**Background**

We are a small firm that builds field robots to order, often one at a time for a single customer. Solar farm operators ask us for a tracked inspection robot. It drives itself between the rows, maps them, and looks at panels, junction boxes and wiring from below. Customers add their own instruments. This is a premium product: uptime and repair on site matter more than cost. We expect to build 24 a year.

**Goals**

- Drive at 5 km/h or more.
- Carry 100 kg of customer equipment on top.
- With that load, climb 15° continuously and 30° on short banks, and stand there without power.
- Turn round in an aisle 2 m wide.
- Press on the ground with no more than 15 kPa on average, laden.
- Keep 110 mm of ground clearance, laden, on level ground.
- Measure the surroundings all round and overhead to at least 80 m, and take colour and thermal pictures.
- Work four hours on a charge.

**Constraints**

- At most 1,600 mm long, 900 mm wide and 1,100 mm high, so that it passes gates and low panel beams.
- At most 360 kg without the customer's equipment.
- 48 V supply, to suit the chargers on site; 3.3 kW rated.
- Rain, mud, dust, long grass and loose stones; air up to 40 °C.
- Emergency stop on the machine and by radio, to ISO 13850.
- With a dead battery, one person must be able to free it for towing without tools.
- Tracks and wheels must be changeable on site with hand tools.
- We have a general workshop for sheet metal, machining, welding, printing and electronics. Outside suppliers cast, forge, mould, extrude, wind springs, heat-treat and coat for us.

The designer's answer:

**What the slopes and turns ask**

I take 300 kg for the robot and 100 kg for the load, so 3,924 N. A 30° bank needs 3,924 × 0.5 = 1,962 N, plus about 170 N of rolling drag at 5 %. The belt pulls at a radius of 111 mm, so each sprocket needs 2,132 / 2 × 0.111 = 118 N m. A steady 15° needs 67 N m.

Turning on the spot scrubs the tracks sideways. With a friction of 0.6, a ground length of 928 mm and 572 mm between track middles, it takes 0.6 × 3,924 × 0.928 / 4 / 0.572 × 0.111 = 106 N m a side, or about 117 N m with the rolling drag. A longer track would lower the ground pressure but raise this figure. The length is 1.6 times the gauge.

**A narrow hull between wide tracks**

Two 180 mm tracks give 2 × 0.928 × 0.18 = 0.334 m², so 11.7 kPa laden.

The hull is 304 mm wide inside, which takes two batteries of 138 mm abreast. Four lithium iron phosphate batteries of 12.8 V and 80 Ah in series store 4.1 kWh and sit low, just above the floor. AGM batteries of the same size cost less and can be replaced anywhere, but they store only 2.6 kWh, too little for four hours, and weigh 70 kg against 36 kg.

The hull sides are 12 mm 6061-T6 plate, because every suspension stub bolts to them from outside. That thickness gives an M8 thread 1.5 diameters of engagement, with no nuts inside. Floor, ends and bulkheads are 5 mm 5052-H32. At 24 a year, laser cutting, bending and welding need no special dies or moulds. The threads in the sides are made after welding, so distortion doesn't move them.

**Motors that don't fit across**

Motor, brake and encoder are 230 mm long. Two such sets can't lie end to end across a 304 mm hull, and one with an in-line gearbox hardly could. So each motor lies lengthwise on a 20:1 right-angle gearbox, and the two gearboxes, 134 mm wide each, stand side by side.

Each 1.5 kW motor gives 4.8 N m × 20 × 0.9 = 86 N m at the sprocket, and 200 N m for seconds. The gearbox is rated at 220 N m. The 15° climb is within the steady rating; the bank and the pivot turn use the short-term one. At 150 rpm the belt runs at 1.74 m/s, or 6.3 km/h. The spring-applied brake holds 16 × 20 = 320 N m against the 109 N m of a laden 30° slope.

The sprocket sits between a 6207 bearing in the hull wall and a 6204 in the outer side plate. Overhung, the belt's pull would bend the shaft with a lever of 117 mm; held at both ends, the lever is 49 mm. The inner bearing locates the shaft. The outer one floats, and its housing has wide screw holes in the plate and is tightened last, so plate errors don't load the shaft.

The sprocket is routed HDPE, which sheds mud. Its screws clamp steel sleeves, so the plastic isn't crushed and the joint doesn't creep loose.

**Keeping the belt on the ground**

Fixed rollers are simpler, but a stone under one lifts the hull and shakes the cameras. I use three sprung trailing arms a side, each with a bogie on two axles. On the middle bogie, a wheel that climbs a stone lifts its pin by half as much. The end bogies' pins stand closer to the large wheel, near the line of the belt's pull, so the belt doesn't hold them against their stops.

The end springs have about 76 N/mm and the middle ones 28. The middle bogie swings back as it rises, so its damper has only 20 mm of bump travel against 30 mm at the ends; otherwise its wheels would near the rear bogie's.

Arms are welded from 8 mm S355 and bored afterwards. Stubs are 42CrMo4: at full bump the rear spring pushes with (153 − 128 + 30) × 76 = 4,180 N on the damper's 30 mm stub and bends it with 4,180 × 109 / 2,650 = 172 MPa. The bump rubber's push comes on top and, with the notch at the flange, is still to be worked out.

Wheels run in pairs 108 mm apart, and the belt's 102 mm drive bars run between them as a guide. There are 28 wheels in two sizes, 672 a year, so I mould them in glass-filled nylon with bonded rubber tyres.

**Slack, stones and reverse**

A plain screw tensioner can't follow a belt that goes slack, or yield to a stone. The idler therefore slides on a spring of (164 − 117) × 34 = 1,600 N, with 30 mm to follow and 12 mm to recoil onto a polyurethane buffer. Two round nuts set the spring.

The sprocket is at the rear, so forward drive pulls the lower run. Reverse pulls through the idler and works against its spring.

**Seeing the undersides**

A 16-beam lidar standing upright sees only a band around the horizon. Several lidars would cover more at a multiple of the price. I tilt one by 45° and turn it at 30 rpm. Its centre lies on the turning axis, so a slope puts hardly any torque on the drive. A direct motor with 0.3 N m has mainly inertia and seal drag to overcome. The lidar's lead runs down a hollow spindle to a slip ring.

Two crossed arches guard it. Each is 10 mm plate in a plane through the turning axis, so the lidar sees it edge on. Four colour cameras look outward and up, and a thermal camera looks ahead.

**Air, current and stopping**

Air enters through a louvre and filter at the nose, passes batteries and electronics, and leaves past the drives through a fan behind the rear grille. The covers seal on foam; washers in the foam take the screws' load.

Current runs through a 150 A fuse, an isolator and two contactors in series. The button and the radio receiver each open two channels, which open the contactors, set the brakes and cut the turntable while the computer stays on. Power cables cross above the batteries, and control leads drop between the motors. The motor controllers come out downward on their own plate.

**Building and mending**

1. Weld and coat the hull, then bolt on stubs and posts.
2. Slide on the arms with bogies and inner wheels, then fit the take-ups.
3. Lower in the drives and push in the shafts from outside.
4. Clamp the batteries and fit the wired tray over them.
5. Slide on the tracks, then outer wheels, side plates and fenders.
6. Fit controllers, grille, lid, deck and load bars, then guard and hatch.

A track change undoes step 5 and the tension. The slack belt must then be lifted about 9 mm at the sprocket, since its horns reach 28 mm inward and the sprocket's pockets are only 19.5 mm deep.

**Check against the brief**

- Speed: met, 6.3 km/h.
- Load: met as far as bearing and fastening go. Straight on the deck it would have no fixing points and would lie on a service cable, and 1,000 N midway between the deck's screw rows, spread over 300 mm of its length, would give 90 MPa in 4 mm sheet. So it bolts to two bars, 20 mm high and with four M8 threads each, which are screwed through the deck to its rails, clear of cable and hatch. On a 30° bank, with jolts of three times its weight and its centre 300 mm above the bars, each of two M6 screws takes 3 × 981 × 0.5 × 320 / 160 / 2 = 1,470 N, and bears over 10,000 N. The load has only the rear part of the deck, and the greatest height at which the robot keeps its balance is still to be worked out.
- Slopes: torque and holding met. Grip and balance are to be tested. The bank needs a friction of tan 30° = 0.58, barely less than the 0.6 I assume for turning, so for wet ground the belt may need a deeper tread, or the buyer must accept a lower slope. On still steeper ground, about 32°, I expect the front bogie to carry nothing. Lead batteries, heavier and low in front, would put that off to about 35°.
- Turning: met, at most about 1.7 m across the corners.
- Ground pressure: met, 11.7 kPa on average.
- Clearance: met. 138 mm under the controller plate's screws, less about 7 mm of sag at the tail.
- Sensing: range met, 100 m by the lidar's rating. Straight overhead missed: with beams spread over ±15°, as is usual, the tilted lidar sees up to 45 + 15 = 60°. Driving on fills that gap. Tilted by 75° it would look straight up, but into the GNSS antenna. Is a map completed in passing enough for the buyer?
- Pictures: colour and thermal cameras are fitted, but the thermal one looks level ahead. Whether its lens takes in the undersides must be worked out, else it has to be tilted up.
- Four hours: met in steady driving on level ground, else to be tested. Laden at 5 km/h the drives take 3,924 × 0.05 × 1.39 / 0.9 / 0.8 = 379 W, with motors and controllers taken as 80 % efficient, and the electronics about 300 W. That needs 0.679 × 4 / 0.8 = 3.4 kWh at 80 % discharge. The lithium batteries last 4.1 × 0.8 / 0.679 = 4.8 hours, at a higher price; AGM batteries would last 3.1.
- Size: met, about 1,400 × 783 × 945 mm, and 1,430 mm long with the idlers fully forward.
- Mass: 300 kg estimated, since the parts come to about 295 kg and the cables to a few more; to be weighed.
- Power: 48 V met, but whether the chargers on site suit lithium batteries, which charge at 56.8 V, is to be checked. Two motors of 1.5 kW and about 0.3 kW of electronics make 3.3 kW; motor losses are to be measured. They come on top, so the controllers cap the motors' steady draw at 3.3 − 0.3 = 3.0 kW in all. The 15° climb at full speed takes 2 × 67 / 0.111 × 1.74 / 0.9 / 0.8 = 2,900 W of that.
- Weather, long grass, loose stones and heat: to be tested. I expect the air to warm by some 17 K at rated power. On a 40 °C day the drives then stand in about 57 °C, and their makers must confirm the steady ratings for that.
- Stops: two channels, still to be assessed to ISO 13850. The stop board has eleven connections, and a swap could feed the output past its relays. So each plug is coded and fits only its own socket.
- Towing: no tools needed, since two hand knobs open the hatch to the latching brake levers. These stand about 40 mm ahead of its opening, so the reach is to be tested; if it fails, the opening must be lengthened forward.
- Site repair: hand tools suffice, but inner road wheels come off only with their arm. Whether the slack lets the belt over the sprocket, and the time it all takes, are to be tested.
- Cost: not costed.

Two more weak spots remain. Full torque in reverse loosens the belt by an estimated 4 to 5.5 mm. Whether it can then skip on the sprocket must be worked out before release; if so, the controllers must limit the torque in reverse. The end springs reach about 870 MPa at full bump, so they are wound from peened chrome-silicon wire; their fatigue life is not yet calculated.

The model that follows has no remedy for the missing view straight overhead. Its release must wait for the buyer's answer, for the load's greatest height and for the answer on whether the belt can skip in reverse.

design.py (build123d, millimetres) builds the pieces and their assembly, and ends with product, the parts list, where each made piece names the folder of its shop programs. Its other words: bodies: what moves as one, the first standing still; joins: how the copies of a body hold; joints: a tree, each at 0 in the pose drawn; stops: copies that meet at the end of a range; loops: pins that close a linkage; couples: gears, screws, belts and cables; springs: their two ends; cables: drawn only; order: each copy with the way it comes from, and how far; show: about six seconds of the product at work; bends: pressed aside as the other moves; carries: the load of its use; yearly: how many are made in a year; spec: the ratings, loads, sizes and flows of such a product; drives: what moves each axis; tools: tool points with their payload. Part 1 of 5:

FILE: design.py
import math
from functools import cache

from build123d import *


# Tracked inspection robot. X runs to the sensor end, which leads, Y to the left, Z up.
# Pairs are (x, z) in the side view; a size that ends in _Y is measured out from the middle.
SIDES = {"right": -1, "left": 1}
PITCH = {3: 0.5, 4: 0.7, 5: 0.8, 6: 1, 8: 1.25, 10: 1.5, 12: 1.75}
CLEAR = {3: 3.4, 4: 4.5, 5: 5.5, 6: 6.6, 8: 9}
LEAD_IN, CENTRE_D = 0.5, 5
UP = (Align.CENTER, Align.CENTER, Align.MIN)
DOWN = (Align.CENTER, Align.CENTER, Align.MAX)

# Hull
DECK_Z = 500
HULL_Y, WALL_T, TUB_T, TUB_BEND_R = 152, 12, 5, 8
WALL_Y = HULL_Y + WALL_T
BELLY_Z, LEDGE_Z, SILL_Z = 147, 462, 494
FLOOR_Z = BELLY_Z + TUB_T
REAR_X, KINK_X, FENDER_END_X = -678, -565, 595
WALL_OUTLINE = [(FENDER_END_X, DECK_Z, 3), (KINK_X, DECK_Z, 6), (-688, 441, 6), (-688, 318, 60), (-713, 284, 18), (-706, 250, 18),
                (-575, 141, 15), (472, 141, 15), (663, 307, 15), (663, 395, 15), (FENDER_END_X, 466, 4)]  # x, z, corner radius
TOW_EYE, TOW_EYE_D = (-693, 272), 12
BELLY_X = (-535, 435)
REAR_SEAM_X, FRONT_SEAM_X = -435, 515
REAR_WALL = [(REAR_SEAM_X, LEDGE_Z), (-632, LEDGE_Z), (REAR_X, 434), (REAR_X, 238), (-572, BELLY_Z), (BELLY_X[0], BELLY_Z)]
NOSE_X = 640
NOSE = [(BELLY_X[1], BELLY_Z), (470, BELLY_Z), (NOSE_X, 295), (NOSE_X, 410), (590, LEDGE_Z), (FRONT_SEAM_X, LEDGE_Z)]
REAR_STEP = [(-250, SILL_Z), (-405, SILL_Z), (-405, LEDGE_Z), (REAR_SEAM_X, LEDGE_Z)]
FRONT_STEP = [(FRONT_SEAM_X, LEDGE_Z), (485, LEDGE_Z), (485, SILL_Z), (440, SILL_Z)]
VENT_Z, VENT_WINDOW, VENT_Y = 352, (116, 60), 64  # air inlet in the nose
LOUVRE, LOUVRE_SEAT, BLADES, BLADE_T, FILTER = (284, 96, 22), 10, 6, 2, (250, 78, 10)
LOUVRE_SCREWS = [(y, z) for y in (-133.5, 133.5) for z in (-28, 28)]
DRAINS, DRAIN_D = [(-522, 0), (420, 0)], 12  # at both ends of the belly
TRAP_X, TRAP, TRAP_T, TRAP_WINDOW = -385, (250, 292), 4, (204, 248)  # the motor controllers come out downward on this plate
TRAP_SCREWS = [(TRAP_X + x, y) for x in (-113, -38, 38, 113) for y in (-135, 135)] + [(TRAP_X + x, y) for x in (-113, 113) for y in (-45, 45)]
SHELF_X, SHELF_WELD_X, SHELF_GAP = (-615, -410), -475, 0.5  # the drives stand on it until their pilots lift them
REAR_BULKHEAD_X, REAR_BULKHEAD_H = -165, 110
FRONT_BULKHEAD_X, FRONT_BULKHEAD_H = 335, 290

# Covers
GASKET_T, GASKET_GAP = 3, 2  # closed-cell foam, free and squeezed
TRAP_Z = BELLY_Z - GASKET_GAP
LIMITER_D, LIMITER_HOLE = 10, 9.6  # a washer, gripped by the foam, takes each screw's load
CLINCH_HOLE, CLINCH_THREAD_L = 8.75, 8  # closed clinch nuts
COVER_T, DECK_T, DECK_Y = 3, 4, 151
DECK_X, HATCH_X = (-272, 483), (-400, -274)
HATCH_WINDOW_X, HATCH_WINDOW = -334, (76, 180)
KNOBS = [(-350, -118), (-350, 118)]
HATCH_SOCKET = (-355, 68)
LID_X, LID, LID_WINDOW = -532, (180, 284), (130, 220)
LID_Z = LEDGE_Z + GASKET_GAP
LID_SCREWS = [(LID_X + dx, y) for dx in (-72, 0, 72) for y in (-128, 128)]
ISOLATOR, CHARGE_SOCKET, FITTING_D, FITTING_SCREWS = (-495, 30), (-495, -55), 36, 52
RAIL_X, RAIL_W, RAIL_H, RAIL_THREAD_L = (REAR_STEP[0][0], FRONT_STEP[-1][0]), 16, 20, 12
RAIL_Y = HULL_Y - RAIL_W / 2
DECK_SCREWS = [(x, y) for x in (-230, -70, 90) for y in (-RAIL_Y, RAIL_Y)]
LOAD_SCREWS = DECK_SCREWS[:4]  # these also hold the bars for the customer's equipment
LOAD_BAR_X, LOAD_BAR_SEAT, LOAD_THREADS_X, LOAD_THREAD_L = (-262, -58), 13, (-250, -200, -150, -100), 14
STEP_SCREWS = [(450, -70), (450, 70)]
GRILLE, GRILLE_T, GRILLE_Z = (240, 182), 2, 337
GRILLE_SCREWS = [(y, z) for y in (-108, -36, 36, 108) for z in (-80, 80)] + [(y, z) for y in (-110, 110) for z in (-27, 27)]
GRILLE_HOLE, GRILLE_PITCH, GRILLE_HOLES = 8, 11, (17, 13)  # staggered perforation, 48 % open
FAN, FAN_T, FAN_BORE, FAN_SCREWS, FAN_STUD_L = 120, 25, 115.6, 105, 40  # the fan hangs on the grille, and comes out with it
SHROUD, SHROUD_WALL = (198, 138, 8), 2  # spreads the fan's air over the whole perforation

# Fenders and blue side plates
PLATE_Y, PLATE_T = 379, 6
SKIRT_Y = PLATE_Y + PLATE_T
FENDER_T, FENDER_TIP = 3, (-699, 436)
FLANGE_Z = 452  # inner flange
SKIRT_EDGE = [(-650, 405, 30), (-637, 362, 8), (-615, 359, 8), (-586, 384, 30), (FENDER_END_X + 4, 404, 4)]
SKIRT_SCREWS = [(-617, 372), (-572, 395), (-347, 399), (-115, 403), (117, 407), (349, 411), (557, 414), (588, 415)]
TRUSS_X, TRUSS_PITCH, TRUSS_HALF, TRUSS_BAR, TRUSS_Z = -347, 232, 165, 12, (424, 470)
FENDER_SCREWS = [(TRUSS_X + k * TRUSS_PITCH + 13, 462) for k in range(4)]  # reached through the skirt's windows, over the track
PLATE_OUTLINE = [(-641, 405, 70), (-641, 276, 58), (-432, 240, 90), (-300, 288, 260), (-20, 226, 700), (190, 226, 130),
                 (305, 299, 130), (671, 272, 72), (671, 429, 75)]
PLATE_HOLES, PLATE_HOLE_D, HUB_HOLE_D = [(-243, 304), (184, 265)], 22, 28
SPACERS, SPACER_D = [(-439, 267), (-321, 317)], 25

# Track and wheels
TRACK_Y, TRACK_W, TRACK_LINKS = 286, 180, 55
CARCASS, CORD, RIB = 9, 6, (20, 10, 9)  # rib: foot, tip, height
BAR, BAR_W = (26, 12, 18), 102  # drive bars inside the belt
HORN_H, HORN_TIP, HORN_GAP = 28, 8, 56  # both ends of each bar stand higher, and straddle the sprocket
GROUND_Z = CARCASS + RIB[2]
SMALL_D, LARGE_D, WHEEL_W, WHEEL_OFF = 152, 180, 30, 69
TYRE_T, WHEEL_WALL, SPOKES, SPOKE_T, DRAFT = 6, 4, 10, 3, 1
HUB_D, HUB_FACE = 26.5, 13
SPROCKET, IDLER = (-565, 336), (595, 353)
TEETH, SPROCKET_R, SPROCKET_T, POCKET = 12, 105, 50, (31, 16, 19.5)
AXLE_D, AXLE_SEAT, AXLE_COLLAR, AXLE_L = 19.98, 20.01, 26, 163.6  # under the wheel; 20 k5 under the bearing
B6204, B6207, B6806 = (20, 47, 14, 28.6), (35, 72, 17, 46), (30, 42, 7, 34.2)  # bore, outside, width, inner ring
WHEEL_SEAT, BOND_GAP = 46.98, 0.03  # 47 N7; play of a seat for retaining compound
ROLLER, ROLLER_D, ROLLER_HUB_L = (15, 385), 100, 26  # a pair of return rollers under the middle of the top run

# Suspension: rear, middle and front station, each a trailing arm with a bogie
SINK = 0.5  # of the small road wheels into the rubber
SMALL_Z, LARGE_Z = GROUND_Z + SMALL_D / 2 - SINK, GROUND_Z + LARGE_D / 2
MIDDLE_X, MIDDLE_Z, END_REACH, END_Z = -32, 104, 418, 150
BOGIES = [(MIDDLE_X - END_REACH, END_Z), (MIDDLE_X, MIDDLE_Z), (MIDDLE_X + END_REACH, END_Z)]  # their pins
MIDDLE_AXLES = [(-80, SMALL_Z - MIDDLE_Z), (80, SMALL_Z - MIDDLE_Z)]
END_AXLES = [(-46, LARGE_Z - END_Z), (138, SMALL_Z - END_Z)]  # the pin stands near the line of the belt's pull on the large wheel, so the bogie floats between its stops
BEAM_T, BEAM_R, BEAM_BORE, BOSS_R = 46, 32, 41, 18
MIDDLE_STOP, END_STOP, STOP_D = (24, 90), (34, -35), 10  # radius and angle of a pin that runs in two slots of the arm
ROCKS = [(-20, 10), (-18, 14), (-32, 8)]  # of each bogie against its arm, nose up and nose down
ROCK_LIFTS = (2, 5.8, 1.3)  # degrees: a wheel that climbs a stone lifts the arm as it rocks the bogie
PIVOT_X, PIVOT_PITCH, PIVOT_Z = 155, 372, 257
PIVOTS = [(PIVOT_X + k * PIVOT_PITCH, PIVOT_Z) for k in (-1, 0, 1)]
EYES = [(-382, 201), (14, 193), (382, 188)]  # the dampers' pins in the arms
POSTS = [(-390, 385), (-132, 305), (240, 305)]  # the rear one is a stub that ends short of the side plate
ARM_T, FORK, LUG_R, ARM_TUBE_D, ARM_TUBE_L = 8, 48.6, 13, 48, 72
WEB_L, WEB_TAB, WEB_REACH = 100, 40, 78  # a web joins the plates to an H, against the side loads of skid steering
ARM_BUSH, BOGIE_BUSH = (30, 34, 26, 42, 2), (16, 18, 17, 24, 1)  # bore, outside, length, flange, its thickness
BOGIE_PIN, DAMPER_PIN, PIN_L = (16, 12, 18, 24, 10), (12, 10, 16, 18, 8), 65  # ISO 7379: shoulder, thread, its length, head, its height
PIN_PLAY = 0.1
SMALL_FOOT, LARGE_FOOT = (64, 46), (76, 58)  # flanges of the stubs, and their circles of four M8, driven from outside
FOOT_T, SPIGOT_D, SPIGOT_L = 13, 20, 6
STUB_D, JOURNAL_D, JOURNAL_BLEND, PIN_D, CAP_D, CAP_T = 38, 29.92, 1, 19.95, 42, 4
REACH = TRACK_Y - WALL_Y  # from the hull wall to the track's middle
STUB_HALF, GUIDE_HALF = ARM_TUBE_L / 2 + ARM_BUSH[4] + 0.2, BEAM_T / 2 + 0.2
POST_D, POST_PIN_D, POST_HALF = 30, 15.95, 7.2
DAMPER_D, EYE_W, DAMPER_RIDE, BUMP, REBOUND = 32, 14, 184, 30, 16  # between the eyes at ride height, and the strokes from there
DAMPER_BODY_L, SEAT_Z, SEAT_D, RING_T, SPRING_L = 108, 28, 60, 8, 128
MIDDLE_BUMP = 20  # the middle bogie swings back as it rises, and its damper stops it short of the rear bogie's wheels
MIDDLE_BODY_L = DAMPER_BODY_L + BUMP - MIDDLE_BUMP
PISTON_T, BUMPER_SQUEEZE = 8, 11  # the bump rubber cushions the end of the stroke, before the piston bottoms
SPRING_PILOT_D, SPRING_PILOT_H = 43, 4  # on the rod's seat and on the preload ring, to centre the spring
REAR_SPRING, MIDDLE_SPRING, FRONT_SPRING = (9.5, 63, 7, 153), (7, 58, 6.5, 149), (9.5, 63, 7, 155)  # wire, outside, active coils, free length

# Take-up: a spring drives the idler after a slack belt
FOLLOW, RECOIL, GUIDE_X, TAKE_UP_POST_X, CARRIER_L, CARRIER_TAIL = 30, 12, 485, 185, 201, 28
SLIDE_BLOCK, ROD_BUSH = (46, 30), (25, 28, 21.5, 35, 1.5)
TAKE_UP_D, TAKE_UP_FLATS, TAKE_UP_END = 42, 24, 24
ROD_D, ROD_L, ROD_M, ROD_PITCH, ROD_THREAD_L, ROD_ENGAGED, ROD_NUT_T = 24.92, 292, 24, 1.5, 125, 36, 12
TAKE_UP_NUT, TOMMY_HOLES = (56, 14), (12, 8, 10)  # count, diameter, depth: a bar turns the nuts from below, between the two front road wheels
TAKE_UP_SET = (-12, 30)  # travel of the nuts on the rod; run back, they take up a long or worn belt, and run forward, they let it off
TAKE_UP_SPRING, TAKE_UP_SPRING_L = (8, 60, 8.5, 164), 117
TAKE_UP_WASHER, BUFFER = (25.5, 60, 3), (26, 40)

# Track drive; sizes along the shaft are measured out from the middle
RATIO, GEARBOX, GEARBOX_W, GEARBOX_L = 20, 130, 134, 135
DRIVE_Y = HULL_Y - GEARBOX_W / 2
MOTOR_X, MOTOR_L, MOTOR_D, MOTOR_FLANGE, MOTOR_PCD, MOTOR_PILOT = SPROCKET[0] + GEARBOX_L, 160, 106, 130, 145, 110
BRAKE_D, BRAKE_L, ENCODER_D, ENCODER_L = 128, 48.4, 58, 22
LEVER_AT, LEVER_L, LEVER_STEM_D, LEVER_SWING = (0, BRAKE_D / 2 + 8, 20), 60, 8, 10  # hand release, within reach of the hatch
LEVER_SWITCH_AT, LEVER_SWITCH = (0, BRAKE_D / 2 + 12, 34), (12, 28, 10)  # the lever at rest holds its plunger down
HOUSING_D, HOUSING_FLANGE, HOUSING_FLANGE_T, HOUSING_PCD, HOUSING_Y = 86, 128, 12, 108, (148.5, 193)
PILOT_PLAY, PILOT_DEEP = 0.06, 4  # the housing centres the gearbox on the drive shaft
BEARING_Y, SEAL = 161, (40, 62, 7)
OUTER_D, OUTER_L, OUTER_PCD, OUTER_LIP = 78, 18, 64, 42
OUTER_FLOAT_D = 7.5  # holes in the side plate: the shaft places the outer housing, whose screws are tightened last
HUB_Y, SPROCKET_HUB_D, SPROCKET_FLANGE, SPROCKET_FLANGE_T, SPROCKET_PCD, SPROCKET_RING_T = 249, 55, 100, 12, 78, 4
SPROCKET_HUB_L = SPROCKET_FLANGE_T + SPROCKET_T + SPROCKET_RING_T
SPROCKET_SLEEVE = (CLEAR[8], 16, SPROCKET_T)  # the screws clamp steel, and the sleeves drive the polyethylene
SHAFT_STEPS = [(26, 29.98), (150, 35.01), (BEARING_Y + B6207[2], SEAL[0]), (HUB_Y, 34.98), (322, 26), (PLATE_Y - OUTER_L + 2, 20.01), (378, 0)]  # from, diameter; k5 seats
GEAR_KEY, HUB_KEY, KEY_L = (8, 7, 4, 30, 100), (10, 8, 5, 35, 282), 50  # DIN 6885: width, height, depth in the shaft, shaft, place
KEYWAY_DEEP, SPROCKET_BORE = 3.3, SPROCKET_HUB_D + 0.2
CLIP_35, CLIP_30, CLIP_72 = (33, 42, 1.5), (28.6, 36, 1.5), (62, 75, 2.5)  # DIN 471 and 472: inside, outside, thickness
CLIP_SLOT, CLIP_72_SLOT = 1.6, 2.65

# Batteries and electrics
BATTERY, BATTERY_X, BATTERY_Y, MAT_T = (229, 138, 208), (-30, 205), 70, 3
BATTERY_Z = FLOOR_Z + MAT_T - 0.5
BATTERY_TOP = BATTERY_Z + BATTERY[2]
POLE, POLE_H = (85, 50), 12
BATTERY_DRAW = 4  # the posts end short of the bars, which so clamp batteries of any height within 2
BAY_X, BATTERY_POST_X, BATTERY_POST_D, BATTERY_BAR = 87.5, 239.5, 12, (494, 30, 10)
MOUNT_X, MOUNT_D, MOUNT_H = (-70, 245), 20, 20
TRAY, TRAY_T, TRAY_LIP = (456, 230), 3, 22
TRAY_Z = BATTERY_TOP + BATTERY_BAR[2] + MOUNT_H + TRAY_T
# Electronic units: middle, size, pitch of the tapped holes in the base, their thread
CONTROLLERS = [((TRAP_X, y), (190, 115, 50), (160, 90), 5) for y in (-61, 61)]
CONTACTORS = [((-110, y), (50, 44, 58), (34, 0), 4) for y in (-32, 32)]
FUSE = ((-107, 90), (64, 26, 26), (44, 0), 4)
BRANCH_FUSES = [((-110, y), (56, 20, 22), (36, 0), 4) for y in (65, -68)]  # charge socket, converter
PRECHARGE = ((-110, -94), (50, 26, 16), (38, 0), 4)
FUSE_BLOCK = ((170, -88), (96, 40, 28), (70, 0), 4)
RADIO = ((20, -62), (100, 70, 30), (80, 0), 4)
RECEIVER = ((170, 86), (80, 30, 22), (60, 0), 4)
COMPUTER = ((215, 0), (170, 116, 55), (140, 90), 4)
CONVERTER = ((0, 150), (160, 85, 42), (110, 60), 5)  # upright on the front bulkhead
STOP_BOARD_AT, STOP_BOARD, STOP_BOARD_HOLES, BOARD_T, BOARD_LIFT = (15, 45), (130, 110), (120, 100), 1.6, 8
STOP_TERMINALS = {"supply": (56, -22), "button": (56, 2), "wireless": (56, 26), "first contactor": (-56, -12), "second contactor": (-56, -33), "brakes": (-56, 14),
                  "release": (-56, 36), "computer": (-8, -48), "fan": (42, -47), "charger": (24, -47), "turntable": (4, 47)}

# Sensor pack
PACK_X, PACK_LIFT, BASE, BASE_T = 310, 26, (212, 140), 6
PACK_Z = DECK_Z + PACK_LIFT + BASE_T
PACK_FEET = [(x, y) for x in (-95, 95) for y in (-50, 50)]
CASE, CASE_H, PLINTH, PLINTH_H = (166, 140, 25), 115, (154, 128, 22), 30  # length, width, corner
CASE_ROOM, CASE_ROOM_R = (144, 118, 30), 11
CASE_SCREWS = [(x, y) for x in (-60, 60) for y in (-49, 49)]
HEAD_Z, HEAD_H, HEAD_SLOPE, HEAD_ROOM, HEAD_ROOF, HEAD_SEAT = PACK_Z + CASE_H, 38, 30, (100, 74), 10, 10
CAMERA_D, CAMERA_L, CAMERA_Z = 14, 22, 21
THERMAL_D, PORT_Z, PACK_SOCKET_Y = 22, 52, (-24, 24)
WIFI_Z = 84
PROCESSOR = ((5, -8), (90, 70, 24), (70, 50), 4)
IMU = ((5, 43), (40, 22, 14), (26, 0), 3)
PACK_BOARD, PACK_BOARD_HOLES = (84, 64), (76, 56)
PACK_TERMINALS = {"supply": (-34, -12), "motor": (-5, 25), "encoder": (-5, -12), "processor": (34, 0), "lidar": (-34, 10)}
# Turntable, measured up from the camera head's top
TURN_Z = HEAD_Z + HEAD_H
NECK_D, NECK_H, NECK_FLANGE, NECK_FLANGE_T, NECK_PCD, NECK_DEEP = 62, 15, 84, 6, 73, 55
LOWER_SEAT, STATOR_SEAT, STATOR, ROTOR = -2, -17, (50, 35, 14), (33.8, 26, 18)  # frameless motor: outside, bore, length
SPINDLE_BORE, SPINDLE_COLLAR, SPINDLE_NOSE, SPINDLE_TAIL = 8, 40, 16, 15
COLLAR_Z, NOSE_Z, TAIL_Z, TURN_ENCODER_Z = 28, 36, -52, -49
CRADLE_PCD, CRADLE_THREAD_L, CRADLE_DOWEL, CRADLE_LIMITER = 30, 8.5, (3, 10), (4.3, 6, 5)  # three M4 and a dowel hold the cradle on the collar
END_CAP_T, END_CAP_PCD, SLIP_RING_SCREWS = 3, 56, 34
LIDAR_D, LIDAR_H, LIDAR_Z, LIDAR_TILT, LIDAR_YAW, LIDAR_DOWELS = 103, 72, 102, 45, 60, 88.9  # 16-beam puck: 1/4-20 and two dowels
# Guard and antennas
RING, RING_W, GUARD_RING_T, GUARD_SCREWS = 2 * DECK_Y, 40, 5, [(x, y) for x in (-105, 0, 105) for y in (-RAIL_Y, RAIL_Y)]
HOOP_R, HOOP_W, HOOP_T, HOOP_H, HOOP_TAB = 200, 28, 10, 380, 14
HOOP_Z = DECK_Z + GUARD_RING_T
LEGS = (45, 135, 225, 315)
BRACKET_Z, BRACKET_W, BRACKET_R, WHIP_R, WHIP_LEAN, WHIP_L = 150, 20, 186, 230, 11, 190
GNSS_MOUNT_D, GNSS_MOUNT_H, GNSS_SLOT, GNSS_D, GNSS_H = 58, 38, 10, 76, 22
COAX_PORTS = [(70, 96), (-70, 96), (-70, -96), (70, -96), (0, 96)]
# Junction box with the stop button
BOX_X, BOX, BOX_WALL, BOX_HOOD = 88, (92, 170, 85), 3, 12
BOX_SCREWS = [(x, y) for x in (-24, 36) for y in (-75, 75)]
BOX_SOCKETS = [(-56, 54), (-30, 28), (30, 28), (56, 54)]  # y, height
BOX_PORT_D, SOCKET_D, COAX_D = 40, 16, 12


# ---------------------------------------------------------------- sketches and features that many pieces share

def polar(r, angle, centre=(0, 0)):
    return centre[0] + r * math.cos(math.radians(angle)), centre[1] + r * math.sin(math.radians(angle))


def circle_of(d, count, start=0, centre=(0, 0)):
    return [polar(d / 2, start + 360 * k / count, centre) for k in range(count)]


def grid_of(pitch, centre=(0, 0)):
    return sorted({(centre[0] + i * pitch[0] / 2, centre[1] + j * pitch[1] / 2) for i in (-1, 1) for j in (-1, 1)})


def rounded(corners):
    """A polygon of (x, y, corner radius)."""
    with BuildSketch() as outline:
        Polygon(*[corner[:2] for corner in corners], align=None)
        for x, y, radius in corners:
            if radius:
                fillet(outline.vertices().sort_by_distance((x, y, 0))[0], radius)
    return outline.sketch


def octagon(length, width, corner, radius=0):
    x, y = length / 2, width / 2
    half = [(x, corner - y), (x, y - corner), (x - corner, y), (corner - x, y)]
    return [(s * a, s * b, radius) for s in (1, -1) for a, b in half]


def leaving(circles):
    """For a band led anticlockwise round circles (x, y, r): the angle at which it leaves each."""
    return [math.degrees(math.atan2(b[1] - a[1], b[0] - a[0]) - math.acos((a[2] - b[2]) / math.dist(a[:2], b[:2])))
            for a, b in zip(circles, circles[1:] + circles[:1])]


def wrapped(circles, more=0):
    """The outline of that band."""
    angles = leaving(circles)
    with BuildSketch() as outline:
        with BuildLine():
            for k, (x, y, r) in enumerate(circles):
                after = circles[(k + 1) % len(circles)]
                CenterArc((x, y), r + more, angles[k - 1], (angles[k] - angles[k - 1]) % 360)
                Line(polar(r + more, angles[k], (x, y)), polar(after[2] + more, angles[k], after))
        make_face()
    return outline.sketch


def enclosing(circles):
    """The outline of a band round circles in any order, of which some may lie inside it."""
    outermost = [max(circles, key=lambda circle: circle[0] * x + circle[1] * y + circle[2]) for x, y in circle_of(2, 360)]
    return wrapped([circle for k, circle in enumerate(outermost) if circle != outermost[k - 1]])


def folded(points, t, inner=None):
    """The section of a sheet that lies to the left of the points; the inner bend radius is its thickness, if none is given."""
    inner = inner or t
    ways = [(Vector(b) - Vector(a)).normalized() for a, b in zip(points, points[1:])]
    near, far = [], []
    for point, before, after in zip(points, ways[:1] + ways, ways + ways[-1:]):
        other = Vector(point) + Vector(0, 0, 1).cross(before + after) * (t / (1 + before.dot(after)))
        turn = before.cross(after).Z
        radii = (0, 0) if abs(turn) < 1e-9 else (inner + t, inner) if turn > 0 else (inner, inner + t)
        near.append((*point, radii[0]))
        far.append((other.X, other.Y, radii[1]))
    return rounded(near + far[::-1])


def turned(profile):
    """Revolves a profile of (radius, z) into the piece that is being built."""
    revolve(Plane.XZ * rounded([(r, z, 0) for r, z in profile]), Axis.Z)


def drilled(d, spots, plane=Plane.XY):
    """Through holes square to a plane."""
    with Locations(*[plane.location * Pos(*spot) for spot in spots]):
        Cylinder(d / 2, 4000, mode=Mode.SUBTRACT)


def bored(d, deep, spots, plane=Plane.XY):
    """Holes that go down from a plane."""
    with Locations(*[plane.location * Pos(*spot) for spot in spots]):
        Cylinder(d / 2, deep, align=DOWN, mode=Mode.SUBTRACT)


def tapped(d, deep, spots, plane=Plane.XY):
    """Blind threads that go down from a plane, drilled three pitches deeper."""
    bored(d, deep, spots, plane)
    bored(d - PITCH[d], deep + 3 * PITCH[d], spots, plane)


def centre_hole(plane):
    with Locations(plane):
        Cone(0, CENTRE_D / 2, CENTRE_D / 2 / math.tan(math.radians(30)), align=DOWN, mode=Mode.SUBTRACT)


def level(z):
    return Plane.XY.offset(z)


def underside(z):
    """Looks down; its y runs against the piece's."""
    return Plane((0, 0, z), (1, 0, 0), (0, 0, -1))


def facing(x, way=1, y=0, z=0):
    """Looks along X; its second axis points up."""
    return Plane((x, y, z), (0, way, 0), (way, 0, 0))


def sleeve(bore, d, length, edge=0.0):
    with BuildPart() as piece:
        Cylinder(d / 2, length, align=UP)
        Hole(bore / 2)
        if edge:
            chamfer(piece.edges().filter_by(GeomType.CIRCLE), edge)
    return piece.part


# ---------------------------------------------------------------- hull: a weldment of aluminium plate

GUIDE, TAKE_UP_FOOT = (GUIDE_X, IDLER[1]), (TAKE_UP_POST_X, IDLER[1])
FEET = {spot: SMALL_FOOT for spot in (*POSTS, *SPACERS, ROLLER)} | {spot: LARGE_FOOT for spot in (*PIVOTS, TAKE_UP_FOOT, GUIDE)}
FOOT_SCREWS = [spot for middle, foot in FEET.items() for spot in circle_of(foot[1], 4, 45, middle)]
HOUSING_SCREWS = circle_of(HOUSING_PCD, 6, 30)
BATTERY_POSTS = grid_of((2 * BATTERY_POST_X, 2 * BATTERY_Y), (BAY_X, 0))


def base_screws(unit):
    return grid_of(unit[2], unit[0])


def make_hull_side():
    with BuildPart() as side:
        extrude(rounded(WALL_OUTLINE), WALL_T)
        drilled(HOUSING_D + 0.3, [SPROCKET])
        drilled(SPIGOT_D + 0.3, FEET)
        drilled(8, FOOT_SCREWS)
        drilled(CLEAR[8], circle_of(HOUSING_PCD, 6, 30, SPROCKET))
        drilled(6, FENDER_SCREWS)
        drilled(TOW_EYE_D, [TOW_EYE])
    return side.part


def across(points):
    """Adds a folded plate that spans the hull from wall to wall."""
    extrude(Plane.XZ * folded(points, TUB_T, TUB_BEND_R), HULL_Y, both=True)


def fan_window():
    with BuildSketch() as window:
        RectangleRounded(SHROUD[0] + 2, SHROUD[1] + 2, 7)
    return window.sketch


def make_rear_wall():
    face = facing(REAR_X, -1, z=GRILLE_Z)
    with BuildPart() as wall:
        across(REAR_WALL)
        extrude(face * fan_window(), -TUB_T, mode=Mode.SUBTRACT)
        bored(5, TUB_T, GRILLE_SCREWS, face)
        bored(CLINCH_HOLE, TUB_T, LID_SCREWS, level(LEDGE_Z))
        with BuildSketch(level(LEDGE_Z)):
            with Locations((LID_X, 0)):
                RectangleRounded(*LID_WINDOW, 12)
        extrude(amount=-TUB_T, mode=Mode.SUBTRACT)
    return wall.part


def make_belly():
    with BuildPart() as belly:
        with BuildSketch():
            with Locations((sum(BELLY_X) / 2, 0)):
                Rectangle(BELLY_X[1] - BELLY_X[0], 2 * HULL_Y)
            with Locations((TRAP_X, 0)):
                RectangleRounded(*TRAP_WINDOW, 8, mode=Mode.SUBTRACT)
        extrude(amount=TUB_T)
        drilled(CLINCH_HOLE, TRAP_SCREWS)
        drilled(DRAIN_D, DRAINS)
        drilled(CLEAR[6], BATTERY_POSTS)
    return belly.part


def make_nose():
    with BuildPart() as nose:
        across(NOSE)
        with BuildSketch(facing(NOSE_X, z=VENT_Z)):
            with Locations((-VENT_Y, 0), (VENT_Y, 0)):
                RectangleRounded(*VENT_WINDOW, 6)
        extrude(amount=-TUB_T, mode=Mode.SUBTRACT)
        bored(5, TUB_T, LOUVRE_SCREWS, facing(NOSE_X, z=VENT_Z))
    return nose.part


def make_rear_step():
    with BuildPart() as step:
        across(REAR_STEP)
        with BuildSketch(level(SILL_Z)):
            with Locations((HATCH_WINDOW_X, 0)):
                RectangleRounded(*HATCH_WINDOW, 12)
        extrude(amount=-TUB_T, mode=Mode.SUBTRACT)
        drilled(CLINCH_HOLE, KNOBS)
    return step.part


def make_front_step():
    with BuildPart() as step:
        across(FRONT_STEP)
        drilled(CLINCH_HOLE, STEP_SCREWS)
    return step.part


def make_drive_shelf():
    """Its front end keeps clear of the spacers' holes in the walls."""
    (x0, x1), y = SHELF_X, HULL_Y - 20
    half = [(x0, HULL_Y, 0), (SHELF_WELD_X, HULL_Y, 0), (SHELF_WELD_X + 20, y, 10), (x1, y, 10)]
    with BuildPart() as shelf:
        with BuildSketch():
            add(rounded([(x, -y, r) for x, y, r in half] + half[::-1]))
            with Locations(((x0 + x1) / 2, 0)):
                RectangleRounded(150, 100, 15, mode=Mode.SUBTRACT)
        extrude(amount=TUB_T)
    return shelf.part


def bulkhead(height, windows, screws=()):
    with BuildPart() as plate:
        with BuildSketch() as outline:
            Rectangle(2 * HULL_Y, height, align=(Align.CENTER, Align.MIN))
            chamfer(outline.vertices().group_by(Axis.Y)[0], 10)  # clears the belly's seams
            for middle, size in windows:
                with Locations(middle):
                    RectangleRounded(*size, 15, mode=Mode.SUBTRACT)
        extrude(amount=TUB_T)
        if screws:
            drilled(CLEAR[5], screws)
    return plate.part


def make_rear_bulkhead():
    return bulkhead(REAR_BULKHEAD_H, [((y, 55), (100, 50)) for y in (-65, 65)])


def make_front_bulkhead():
    return bulkhead(FRONT_BULKHEAD_H, [((y, z), (100, 50)) for y in (-65, 65) for z in (55, 240)], base_screws(CONVERTER))


# ---------------------------------------------------------------- covers

def in_pack(spots):
    return [(PACK_X + x, y) for x, y in spots]


RAIL_SCREWS_X = sorted({x for x, _ in DECK_SCREWS + in_pack(GUARD_SCREWS)})
LID_FITTING_SCREWS = [spot for middle in (ISOLATOR, CHARGE_SOCKET) for spot in grid_of((0, FITTING_SCREWS), middle)]
SILL_SCREWS = DECK_SCREWS + STEP_SCREWS + KNOBS + in_pack(GUARD_SCREWS)
BOX_FEET = [(BOX_X + x, y) for x, y in BOX_SCREWS]


def panel(x0, x1, half, t):
    with BuildSketch() as outline:
        with Locations(((x0 + x1) / 2, 0)):
            RectangleRounded(x1 - x0, 2 * half, 5)
    extrude(outline.sketch, t)


def make_deck_rail():
    with BuildPart() as rail:
        with Locations((sum(RAIL_X) / 2, 0, 0)):
            Box(RAIL_X[1] - RAIL_X[0], RAIL_W, RAIL_H, align=DOWN)
        tapped(6, RAIL_THREAD_L, [(x, 0) for x in RAIL_SCREWS_X])
    return rail.part


def make_load_bar():
    """Lifts the customer's equipment over the service cable, and holds it by M8 screws."""
    (x0, x1), spots = LOAD_BAR_X, [(x, 0) for x in sorted({x for x, _ in LOAD_SCREWS})]
    with BuildPart() as bar:
        with Locations(((x0 + x1) / 2, 0, 0)):
            Box(x1 - x0, RAIL_W, RAIL_H, align=UP)
        drilled(CLEAR[6], spots)
        bored(11, RAIL_H - LOAD_BAR_SEAT, spots, level(RAIL_H))
        tapped(8, LOAD_THREAD_L, [(x, 0) for x in LOAD_THREADS_X], level(RAIL_H))
    return bar.part


def make_deck():
    with BuildPart() as deck:
        panel(*DECK_X, DECK_Y, DECK_T)
        drilled(CLEAR[6], DECK_SCREWS + STEP_SCREWS + in_pack(GUARD_SCREWS))
        drilled(CLEAR[8], in_pack(PACK_FEET))
        drilled(COAX_D, in_pack(COAX_PORTS))
        drilled(CLEAR[4], BOX_FEET)
        drilled(BOX_PORT_D, [(BOX_X, 0)])
    return deck.part


def make_hatch():
    with BuildPart() as hatch:
        panel(*HATCH_X, DECK_Y, DECK_T)
        drilled(CLEAR[6], KNOBS)
        drilled(SOCKET_D + 0.2, [HATCH_SOCKET])
    return hatch.part


def make_deck_gasket():
    x0, x1 = RAIL_X
    with BuildPart() as gasket:
        panel(HATCH_X[0] + 6, DECK_X[1] - 9, DECK_Y, GASKET_T)
        with BuildSketch():
            with Locations(((x0 + x1) / 2, 0)):
                RectangleRounded(x1 - x0, 2 * (HULL_Y - RAIL_W), 5)
            with Locations((HATCH_WINDOW_X, 0)):
                RectangleRounded(*HATCH_WINDOW, 12)
        extrude(amount=GASKET_T, mode=Mode.SUBTRACT)
        drilled(LIMITER_HOLE, SILL_SCREWS)
    return gasket.part


def make_rear_lid():
    with BuildPart() as lid:
        panel(LID_X - LID[0] / 2, LID_X + LID[0] / 2, LID[1] / 2, COVER_T)
        drilled(CLEAR[6], LID_SCREWS)
        drilled(FITTING_D + 0.5, [ISOLATOR, CHARGE_SOCKET])
        drilled(CLEAR[5], LID_FITTING_SCREWS)
    return lid.part


def make_lid_gasket():
    with BuildPart() as gasket:
        with BuildSketch():
            with Locations((LID_X, 0)):
                RectangleRounded(*LID, 5)
                RectangleRounded(*LID_WINDOW, 12, mode=Mode.SUBTRACT)
        extrude(amount=GASKET_T)
        drilled(LIMITER_HOLE, LID_SCREWS)
    return gasket.part


FAN_STUDS = grid_of((FAN_SCREWS, FAN_SCREWS))
CONTROLLER_SCREWS = [spot for unit in CONTROLLERS for spot in base_screws(unit)]


def perforation():
    """Staggered rows, with metal left round the fan's studs."""
    across, rows = GRILLE_HOLES
    spots = [((k - (across - 1 - row % 2) / 2) * GRILLE_PITCH, (row - rows // 2) * GRILLE_PITCH * math.sin(math.radians(60)))
             for row in range(rows) for k in range(across - row % 2)]
    return [spot for spot in spots if all(math.dist(spot, stud) > GRILLE_HOLE + 2 for stud in FAN_STUDS)]


def make_grille():
    with BuildPart() as grille:
        with BuildSketch():
            RectangleRounded(*GRILLE, 16)
            with Locations(*perforation()):
                Circle(GRILLE_HOLE / 2, mode=Mode.SUBTRACT)
        extrude(amount=GRILLE_T)
        drilled(CLEAR[5], GRILLE_SCREWS)
        drilled(4, FAN_STUDS)
    return grille.part


def make_grille_gasket():
    with BuildPart() as gasket:
        with BuildSketch():
            RectangleRounded(*GRILLE, 16)
            add(fan_window(), mode=Mode.SUBTRACT)
        extrude(amount=GASKET_T)
        drilled(LIMITER_HOLE, GRILLE_SCREWS)
    return gasket.part


def make_fan_shroud():
    """A shallow tray, with its rim on the grille and the fan on its floor."""
    length, width, deep = SHROUD
    with BuildPart() as shroud:
        with BuildSketch():
            RectangleRounded(length, width, 6)
        extrude(amount=deep)
        with BuildSketch():
            RectangleRounded(length - 2 * SHROUD_WALL, width - 2 * SHROUD_WALL, 6 - SHROUD_WALL)
            with Locations(*FAN_STUDS):
                Circle(5.5, mode=Mode.SUBTRACT)
        extrude(amount=deep - SHROUD_WALL, mode=Mode.SUBTRACT)
        Hole(FAN_BORE / 2)
        drilled(CLEAR[4], FAN_STUDS)
    return shroud.part


def make_louvre():
    """Its blades fall outward at 45 degrees and overlap; the filter lies in the pocket behind them."""
    (width, height, deep), pocket = LOUVRE, FILTER[2] - 0.5
    mouth, fall = (FILTER[0] - 6, FILTER[1] - 6), deep - pocket
    with BuildPart() as louvre:
        with BuildSketch():
            RectangleRounded(width, height, 6)
        extrude(amount=deep)
        with Locations((0, 0, pocket)):
            Box(*mouth, fall, align=UP, mode=Mode.SUBTRACT)
        Box(FILTER[0] + 0.5, FILTER[1] + 0.5, pocket, align=UP, mode=Mode.SUBTRACT)
        with BuildSketch(Plane.YZ):
            with GridLocations(mouth[1] / BLADES, 0, BLADES, 1):
                rise = BLADE_T / math.cos(math.radians(45))
                Polygon((fall / 2, pocket), (fall / 2 + rise, pocket), (rise - fall / 2, deep), (-fall / 2, deep), align=None)
        extrude(amount=mouth[0] / 2, both=True)
        with Locations((0, 0, pocket)):
            Box(2 * VENT_Y - VENT_WINDOW[0], mouth[1], fall, align=UP)  # mullion
        drilled(CLEAR[5], LOUVRE_SCREWS)
        bored(11, deep - LOUVRE_SEAT, LOUVRE_SCREWS, level(deep))
    return louvre.part


def make_vent_filter():
    with BuildPart() as pad:
        with BuildSketch():
            RectangleRounded(*FILTER[:2], 2)
        extrude(amount=FILTER[2])
    return pad.part


def make_controller_plate():
    with BuildPart() as plate:
        panel(TRAP_X - TRAP[0] / 2, TRAP_X + TRAP[0] / 2, TRAP[1] / 2, TRAP_T)
        drilled(CLEAR[6], TRAP_SCREWS)
        drilled(CLEAR[5], CONTROLLER_SCREWS)
    return plate.part


def make_belly_gasket():
    with BuildPart() as gasket:
        with BuildSketch():
            with Locations((TRAP_X, 0)):
                RectangleRounded(*TRAP, 5)
                RectangleRounded(*TRAP_WINDOW, 8, mode=Mode.SUBTRACT)
        extrude(amount=GASKET_T)
        drilled(LIMITER_HOLE, TRAP_SCREWS)
    return gasket.part


def make_drain_valve():
    """A rubber duckbill, pushed into the belly like a grommet: water's weight opens its lips, and a splash shuts them."""
    r = DRAIN_D / 2
    with BuildPart() as valve:
        turned([(0, -2), (r + 2, -2), (r + 2, 0), (r, 0), (r, TUB_T), (r + 1.5, TUB_T), (r + 1.5, TUB_T + 1), (r - 2, TUB_T + 1), (r - 2, -1), (0, -1)])
        with BuildSketch(Plane.YZ):
            Polygon((-4, -2), (-0.8, -6), (0.8, -6), (4, -2), align=None)
        extrude(amount=r - 1, both=True)
    return valve.part


def make_edge_trim():
    """Grips the front bulkhead's top edge, where the cables cross it."""
    with BuildPart() as trim:
        with Locations((0, 2, TUB_T / 2)):
            Box(2 * (HULL_Y - RAIL_W) - 4, 12, TUB_T + 4, align=(Align.CENTER, Align.MAX, Align.CENTER))
        with Locations((0, 0, TUB_T / 2)):
            Box(2 * HULL_Y, 12, TUB_T - 0.3, align=(Align.CENTER, Align.MAX, Align.CENTER), mode=Mode.SUBTRACT)
    return trim.part


# ---------------------------------------------------------------- fenders and side plates

def truss():
    """The skirt's windows: pairs of triangles that hang and stand in turn."""
    with BuildSketch() as windows:
        for k in range(4):
            base, apex = TRUSS_Z if k % 2 else TRUSS_Z[::-1]
            x = TRUSS_X + k * TRUSS_PITCH
            for s in (-1, 1):
                add(rounded([(x + s * TRUSS_BAR / 2, base, 4), (x + s * TRUSS_HALF, base, 2), (x + s * TRUSS_BAR / 2, apex, 4)]))
    return windows.sketch


@cache
def make_right_fender():
    t, out, fold_x = FENDER_T, SKIRT_Y + FENDER_T, KINK_X + 8
    fall = (DECK_Z - FENDER_TIP[1]) / (KINK_X - FENDER_TIP[0])
    under = DECK_Z - 2 * t
    with BuildPart() as fender:
        channel = folded([(-WALL_Y, FLANGE_Z), (-WALL_Y, DECK_Z), (-out, DECK_Z), (-out, under - t)], t)
        extrude(Plane.YZ.offset(fold_x) * channel, FENDER_END_X - fold_x, dir=(1, 0, 0))
        tip = folded([(fold_x, DECK_Z), (KINK_X, DECK_Z), FENDER_TIP], t)
        extrude(Plane.XZ.offset(WALL_Y + LEAD_IN) * tip, SKIRT_Y - WALL_Y - 2 * LEAD_IN, dir=(0, -1, 0))
        with BuildSketch(*[Plane.XZ.offset(y) for y in (WALL_Y + t, out - t)]):  # bend reliefs
            with Locations(*[Location((KINK_X, DECK_Z), angle) * Pos(x, 0) for angle, x in ((0, 3), (math.degrees(math.atan(fall)), -3))]):
                Rectangle(10, 20)
        extrude(amount=t + 2, both=True, mode=Mode.SUBTRACT)
        skirt = rounded([(FENDER_END_X, under, 0), (fold_x, under, 0), (fold_x, under - t, 0), (KINK_X - 3 * t / fall, under - t, 0),
                         (*FENDER_TIP, 1.5), *SKIRT_EDGE, (FENDER_END_X + 4, 424, 4), (FENDER_END_X, 430, 4)])
        extrude(Plane.XZ.offset(SKIRT_Y) * (skirt - truss()), t, dir=(0, -1, 0))
        bored(CLEAR[6], t, SKIRT_SCREWS, Plane.XZ.offset(out))
        bored(CLEAR[6], t, FENDER_SCREWS, Plane.XZ.offset(WALL_Y + t))
    return fender.part


def make_left_fender():
    with BuildPart() as fender:
        add(mirror(make_right_fender(), Plane.XZ, mode=Mode.PRIVATE))
    return fender.part


PLATE_SCREWS = [*SPACERS, *POSTS[1:], PIVOTS[1]]


def make_side_plate():
    with BuildPart() as plate:
        extrude(rounded(PLATE_OUTLINE), PLATE_T)
        drilled(CLEAR[8], PLATE_SCREWS)
        drilled(PLATE_HOLE_D, PLATE_HOLES)
        drilled(HUB_HOLE_D, [SPROCKET, IDLER])
        drilled(OUTER_FLOAT_D, circle_of(OUTER_PCD, 3, 180, SPROCKET))
        drilled(6, SKIRT_SCREWS)
    return plate.part


# ---------------------------------------------------------------- stubs and posts, with z running out from the hull wall

def stub_profile(foot, d, steps):
    """A spigot and a flange, a shank of diameter d, and the steps (z, diameter) that follow it."""
    c, r, flange = LEAD_IN, SPIGOT_D / 2, foot[0] / 2
    profile = [(0, -SPIGOT_L), (r - c, -SPIGOT_L), (r, c - SPIGOT_L), (r, 0), (flange - c, 0), (flange, c),
               (flange, FOOT_T - c), (flange - c, FOOT_T), (d / 2 + 1, FOOT_T), (d / 2, FOOT_T + 1)]
    return profile + stepped(d, steps)


def stepped(d, steps):
    profile = []
    for z, next_d in steps:
        profile += [(d / 2, z - LEAD_IN), (d / 2 - LEAD_IN, z), (next_d / 2, z)]
        d = next_d
    return profile


def post_profile(d, steps):
    return [(0, 0), (d / 2 - LEAD_IN, 0), (d / 2, LEAD_IN)] + stepped(d, steps)


BAY_W = PLATE_Y - WALL_Y
ROLLER_HALF = WHEEL_OFF + ROLLER_HUB_L / 2
JOURNAL_ROOT = (JOURNAL_D / 2, REACH - STUB_HALF)
PIVOT_STUB = stub_profile(LARGE_FOOT, STUB_D, [(REACH - STUB_HALF, JOURNAL_D), (REACH + STUB_HALF, 0)])
GUIDE_PIN = stub_profile(LARGE_FOOT, STUB_D, [(REACH - GUIDE_HALF, PIN_D), (REACH + GUIDE_HALF, 0)])
TAKE_UP_POST = stub_profile(LARGE_FOOT, TAKE_UP_D, [(REACH + TAKE_UP_END, 0)])
DAMPER_POST = stub_profile(SMALL_FOOT, POST_D, [(REACH - POST_HALF, POST_PIN_D), (BAY_W, 0)])
DAMPER_STUB = stub_profile(SMALL_FOOT, POST_D, [(REACH - POST_HALF, POST_PIN_D), (REACH + POST_HALF, 0)])
ROLLER_STUB = stub_profile(SMALL_FOOT, SPACER_D, [(REACH - ROLLER_HALF, PIN_D), (REACH + ROLLER_HALF - 0.2, 0)])
PLATE_SPACER = stub_profile(SMALL_FOOT, SPACER_D, [(BAY_W, 0)])
BATTERY_POST = post_profile(BATTERY_POST_D, [(BATTERY_TOP - FLOOR_Z - BATTERY_DRAW, 0)])
THREAD_L = {6: 18, 8: 22}


def stub(profile, foot):
    with BuildPart() as piece:
        turned(profile)
        drilled(CLEAR[8], circle_of(foot[1], 4, 45))
        tapped(8, THREAD_L[8], [(0, 0)], level(profile[-1][1]))
    return piece.part


def post(profile, foot, top):
    with BuildPart() as piece:
        turned(profile)
        tapped(foot, THREAD_L[foot], [(0, 0)], underside(profile[0][1]))
        tapped(top, THREAD_L[top], [(0, 0)], level(profile[-1][1]))
    return piece.part


def make_pivot_stub():
    with BuildPart() as piece:
        add(stub(PIVOT_STUB, LARGE_FOOT))
        fillet([edge for edge in piece.edges().filter_by(GeomType.CIRCLE) if math.dist((edge.radius, edge.arc_center.Z), JOURNAL_ROOT) < 0.01], JOURNAL_BLEND)
    return piece.part


def make_guide_pin():
    return stub(GUIDE_PIN, LARGE_FOOT)


TAKE_UP_FLAT_L = TAKE_UP_WASHER[1] + 2


def make_take_up_post():
    with BuildPart() as piece:
        turned(TAKE_UP_POST)
        drilled(CLEAR[8], circle_of(LARGE_FOOT[1], 4, 45))
        with Locations(*[(s * (TAKE_UP_FLATS / 2 + 5), 0, REACH) for s in (-1, 1)]):
            Box(10, TAKE_UP_D, TAKE_UP_FLAT_L, mode=Mode.SUBTRACT)
        drilled(ROD_BUSH[1], [(0, REACH)], Plane.YZ)
        centre_hole(level(REACH + TAKE_UP_END))
    return piece.part


def make_damper_post():
    return stub(DAMPER_POST, SMALL_FOOT)


def make_damper_stub():
    return stub(DAMPER_STUB, SMALL_FOOT)


def make_roller_stub():
    return stub(ROLLER_STUB, SMALL_FOOT)


def make_plate_spacer():
    return stub(PLATE_SPACER, SMALL_FOOT)


def make_battery_post():
    return post(BATTERY_POST, 6, 6)


POST_SLEEVE = (16.5, SPACER_D, BAY_W - REACH - POST_HALF)
PIVOT_SLEEVE = (CLEAR[8], SPACER_D, BAY_W - REACH - STUB_HALF - CAP_T)
ROLLER_SLEEVE = (20.2, SPACER_D, 2 * WHEEL_OFF - ROLLER_HUB_L)


def make_roller_sleeve():
    return sleeve(*ROLLER_SLEEVE, LEAD_IN)


def make_post_sleeve():
    return sleeve(*POST_SLEEVE, LEAD_IN)


def make_pivot_sleeve():
    return sleeve(*PIVOT_SLEEVE, LEAD_IN)


def make_pivot_cap():
    return sleeve(8.5, CAP_D, CAP_T)


# ---------------------------------------------------------------- arms, bogies and wheels

BOGIE_STOPS = [END_STOP, MIDDLE_STOP, (END_STOP[0], 180 - END_STOP[1])]

def in_arm(k, spot):
    """From the bogie's pin."""
    return spot[0] - BOGIES[k][0], spot[1] - BOGIES[k][1]


def web_place(k):
    pivot = in_arm(k, PIVOTS[k])
    angle = math.degrees(math.atan2(pivot[1], pivot[0]))
    return Location(polar(-WEB_REACH, angle, pivot), angle)


def arm_plate(k):
    pivot, eye, (radius, stop), (up, down) = in_arm(k, PIVOTS[k]), in_arm(k, EYES[k]), BOGIE_STOPS[k], ROCKS[k]
    slot = CenterArc((0, 0), radius, stop - down, down - up, mode=Mode.PRIVATE)
    ends = [(*polar(radius, stop - rock), STOP_D + 3) for rock in (up, down)]
    with BuildPart() as plate:
        with BuildSketch():
            add(enclosing([(0, 0, BOSS_R), (*pivot, ARM_TUBE_D / 2 + 7), (*eye, LUG_R), *ends]))
            SlotArc(slot, STOP_D + 0.6, mode=Mode.SUBTRACT)
            with Locations(web_place(k)):
                Rectangle(WEB_TAB + 0.3, ARM_T + 0.3, mode=Mode.SUBTRACT)
        extrude(amount=ARM_T)
        drilled(ARM_TUBE_D + 0.3, [pivot])
        drilled(BOGIE_PIN[0] + PIN_PLAY, [(0, 0)])
        drilled(DAMPER_PIN[0] + PIN_PLAY, [eye])
    return plate.part


def make_rear_arm_plate():
    return arm_plate(0)


def make_middle_arm_plate():
    return arm_plate(1)


def make_front_arm_plate():
    return arm_plate(2)


def make_arm_web():
    with BuildPart() as web:
        with BuildSketch():
            Rectangle(WEB_L, FORK)
            Rectangle(WEB_TAB, FORK + 2 * ARM_T - 2)
        extrude(amount=ARM_T)
    return web.part


def make_arm_tube():
    return sleeve(ARM_BUSH[1], ARM_TUBE_D, ARM_TUBE_L, LEAD_IN)


def bearing_seats(spots):
    """A 6204 from each face, with a shoulder between them."""
    drilled(BEAM_BORE, spots)
    for s in (-1, 1):
        with Locations(*[(x, y, s * (BEAM_T - B6204[2]) / 2) for x, y in spots]):
            Cylinder(WHEEL_SEAT / 2, B6204[2], mode=Mode.SUBTRACT)
        with Locations(*[Location((x, y, s * (BEAM_T - LEAD_IN) / 2), (90 - 90 * s, 0, 0)) for x, y in spots]):
            Cone(WHEEL_SEAT / 2, WHEEL_SEAT / 2 + LEAD_IN, LEAD_IN, mode=Mode.SUBTRACT)


def beam_outline(axles, stop):
    """The top is drawn over the stop pin, or over the bogie's pin if that stands higher."""
    crown = max((*polar(*stop), STOP_D + 3), (0, 0, BOSS_R), key=lambda circle: circle[1])
    return wrapped([(*axles[0], BEAM_R), (*axles[1], BEAM_R), crown])


def beam(axles, stop):
    with BuildPart() as piece:
        extrude(beam_outline(axles, stop), BEAM_T / 2, both=True)
        bearing_seats(axles)
        drilled(BOGIE_BUSH[1], [(0, 0)])
        drilled(STOP_D, [polar(*stop)])
    return piece.part


def make_middle_beam():
    return beam(MIDDLE_AXLES, MIDDLE_STOP)


def make_end_beam():
    return beam(END_AXLES, END_STOP)


GUIDE_SLOT = (GUIDE_X - IDLER[0] + (RECOIL - FOLLOW) / 2, SLIDE_BLOCK[0] + FOLLOW + RECOIL + 0.15, SLIDE_BLOCK[1] + 0.15)  # middle, length, width


def carrier_outline():
    return wrapped([(0, 0, BEAM_R), (8 - CARRIER_L, CARRIER_TAIL - 8, 8), (8 - CARRIER_L, 8 - CARRIER_TAIL, 8)])


def make_idler_carrier():
    with BuildPart() as carrier:
        extrude(carrier_outline(), BEAM_T / 2, both=True)
        bearing_seats([(0, 0)])
        with BuildSketch():
            with Locations((GUIDE_SLOT[0], 0)):
                SlotOverall(*GUIDE_SLOT[1:])
        extrude(amount=BEAM_T, both=True, mode=Mode.SUBTRACT)
        bored(ROD_M, CARRIER_L + GUIDE_SLOT[0], [(0, 0)], facing(-CARRIER_L, -1))
    return carrier.part


def slide_block_outline():
    with BuildSketch() as outline:
        SlotOverall(*SLIDE_BLOCK)
    return outline.sketch


def make_slide_block():
    with BuildPart() as block:
        extrude(slide_block_outline(), BEAM_T / 2, both=True)
        Hole(WHEEL_BORE / 2)
    return block.part


ROD_RUN_OUT = 3 * ROD_PITCH
TAKE_UP_ROD = [(0, 0), (ROD_D / 2 - 1, 0), (ROD_D / 2, 1), (ROD_D / 2, ROD_L - ROD_THREAD_L - ROD_RUN_OUT - 1), (ROD_M / 2, ROD_L - ROD_THREAD_L - ROD_RUN_OUT),
               (ROD_M / 2, ROD_L - 1), (ROD_M / 2 - 1, ROD_L), (0, ROD_L)]


def make_take_up_rod():
    """Its plain end slides in the post's bush, 300 behind the guide pin."""
    with BuildPart() as rod:
        turned(TAKE_UP_ROD)
        centre_hole(underside(0))
        centre_hole(level(ROD_L))
    return rod.part


def tommy_planes():
    count, (d, t) = TOMMY_HOLES[0], TAKE_UP_NUT
    return [Plane(Rot(0, 0, 360 * k / count) * facing(d / 2, z=t / 2).location) for k in range(count)]


def make_take_up_nut():
    with BuildPart() as piece:
        Cylinder(TAKE_UP_NUT[0] / 2, TAKE_UP_NUT[1], align=UP)
        chamfer(piece.edges().filter_by(GeomType.CIRCLE), LEAD_IN)
        Hole(ROD_M / 2)
        for plane in tommy_planes():
            bored(*TOMMY_HOLES[1:], [(0, 0)], plane)
    return piece.part


def make_take_up_washer():
    return sleeve(*TAKE_UP_WASHER)


ROLLER_RACE = [(10, -ROLLER_HUB_L / 2), (14, -ROLLER_HUB_L / 2), (14, -8), (18, -8), (18, 8), (14, 8), (14, ROLLER_HUB_L / 2), (10, ROLLER_HUB_L / 2)]


def make_roller_bearing():
    """The inner rings of its two bearings and their spacer, as one"""
    with BuildPart() as race:
        turned(ROLLER_RACE)
    return race.part


def make_return_roller():
    r, half, hub = ROLLER_D / 2, WHEEL_W / 2, ROLLER_HUB_L / 2 - 0.5
    side = [(18.3, 8.2), (14.3, 8.2), (14.3, hub), (25, hub), (27, 4), (r - 13, 4), (r - 11, half), (r - 2, half), (r, half - 2)]
    with BuildPart() as roller:
        turned(side + [(radius, -z) for radius, z in side[::-1]])
    return roller.part


COLLAR_HALF = BEAM_T / 2 - B6204[2]
SEAT_HALF = BEAM_T / 2 + 1
HALF_AXLE = stepped(AXLE_COLLAR, [(COLLAR_HALF, AXLE_SEAT)]) + [(AXLE_SEAT / 2, SEAT_HALF), (AXLE_D / 2, SEAT_HALF)] + stepped(AXLE_D, [(AXLE_L / 2, 0)])
AXLE = [(r, -z) for r, z in HALF_AXLE[::-1]] + HALF_AXLE


def make_axle():
    return post(AXLE, 8, 8)


WHEEL_BORE, HUB_L = 20.05, WHEEL_OFF - BEAM_T / 2


def wheel(d, bore=WHEEL_BORE):
    """Rim, web, hub and spokes, drafted from the web's middle; +z is the outer face."""
    slope, half, web = math.tan(math.radians(DRAFT)), WHEEL_W / 2, WHEEL_WALL / 2
    rim, hub = d / 2 - TYRE_T, HUB_D / 2
    inside, root = rim - WHEEL_WALL + 0.5, hub + 0.7 * HUB_L * slope
    with BuildPart() as piece:
        turned([(0, -HUB_L), (hub, -HUB_L), (root, -web), (inside - half * slope, -web), (inside, -half), (rim, -half), (rim + half * slope, 0),
                (rim, half), (inside, half), (inside - half * slope, web), (root, web), (hub, HUB_FACE), (0, HUB_FACE)])
        tall = HUB_FACE - 1
        with BuildSketch(Plane.YZ.offset(hub - 1), mode=Mode.PRIVATE) as section:
            Polygon((SPOKE_T / 2, 0), (SPOKE_T / 2 - tall * slope, tall), (tall * slope - SPOKE_T / 2, tall), (-SPOKE_T / 2, 0),
                    (tall * slope - SPOKE_T / 2, -tall), (SPOKE_T / 2 - tall * slope, -tall), align=None)
        spoke = extrude(section.sketch, inside - hub + 2, dir=(1, 0, 0), mode=Mode.PRIVATE)
        with PolarLocations(0, SPOKES):
            add(spoke)
        Hole(bore / 2)
    return piece.part


def make_small_wheel():
    return wheel(SMALL_D)


def make_large_wheel():
    return wheel(LARGE_D)


def tyre(d):
    with BuildPart() as piece:
        Cylinder(d / 2, WHEEL_W)
        chamfer(piece.edges().filter_by(GeomType.CIRCLE), 2)
        Hole(d / 2 - TYRE_T)
    return piece.part


def make_small_tyre():
    return tyre(SMALL_D)


def make_large_tyre():
    return tyre(LARGE_D)


def coil(spring, length=SPRING_L):
    wire, outside = spring[:2]
    return sleeve(outside - 2 * wire, outside, length)


def make_take_up_spring():
    return coil(TAKE_UP_SPRING, TAKE_UP_SPRING_L)


def make_front_spring():
    return coil(FRONT_SPRING)


def make_middle_spring():
    return coil(MIDDLE_SPRING)


def make_rear_spring():
    return coil(REAR_SPRING)


DAMPER_L = [math.dist(top, eye) for top, eye in zip(POSTS, EYES)]
BUMPER_Z = SEAT_Z + SPRING_PILOT_H
BUMPER_L = DAMPER_RIDE - BUMP - DAMPER_BODY_L - BUMPER_Z + BUMPER_SQUEEZE
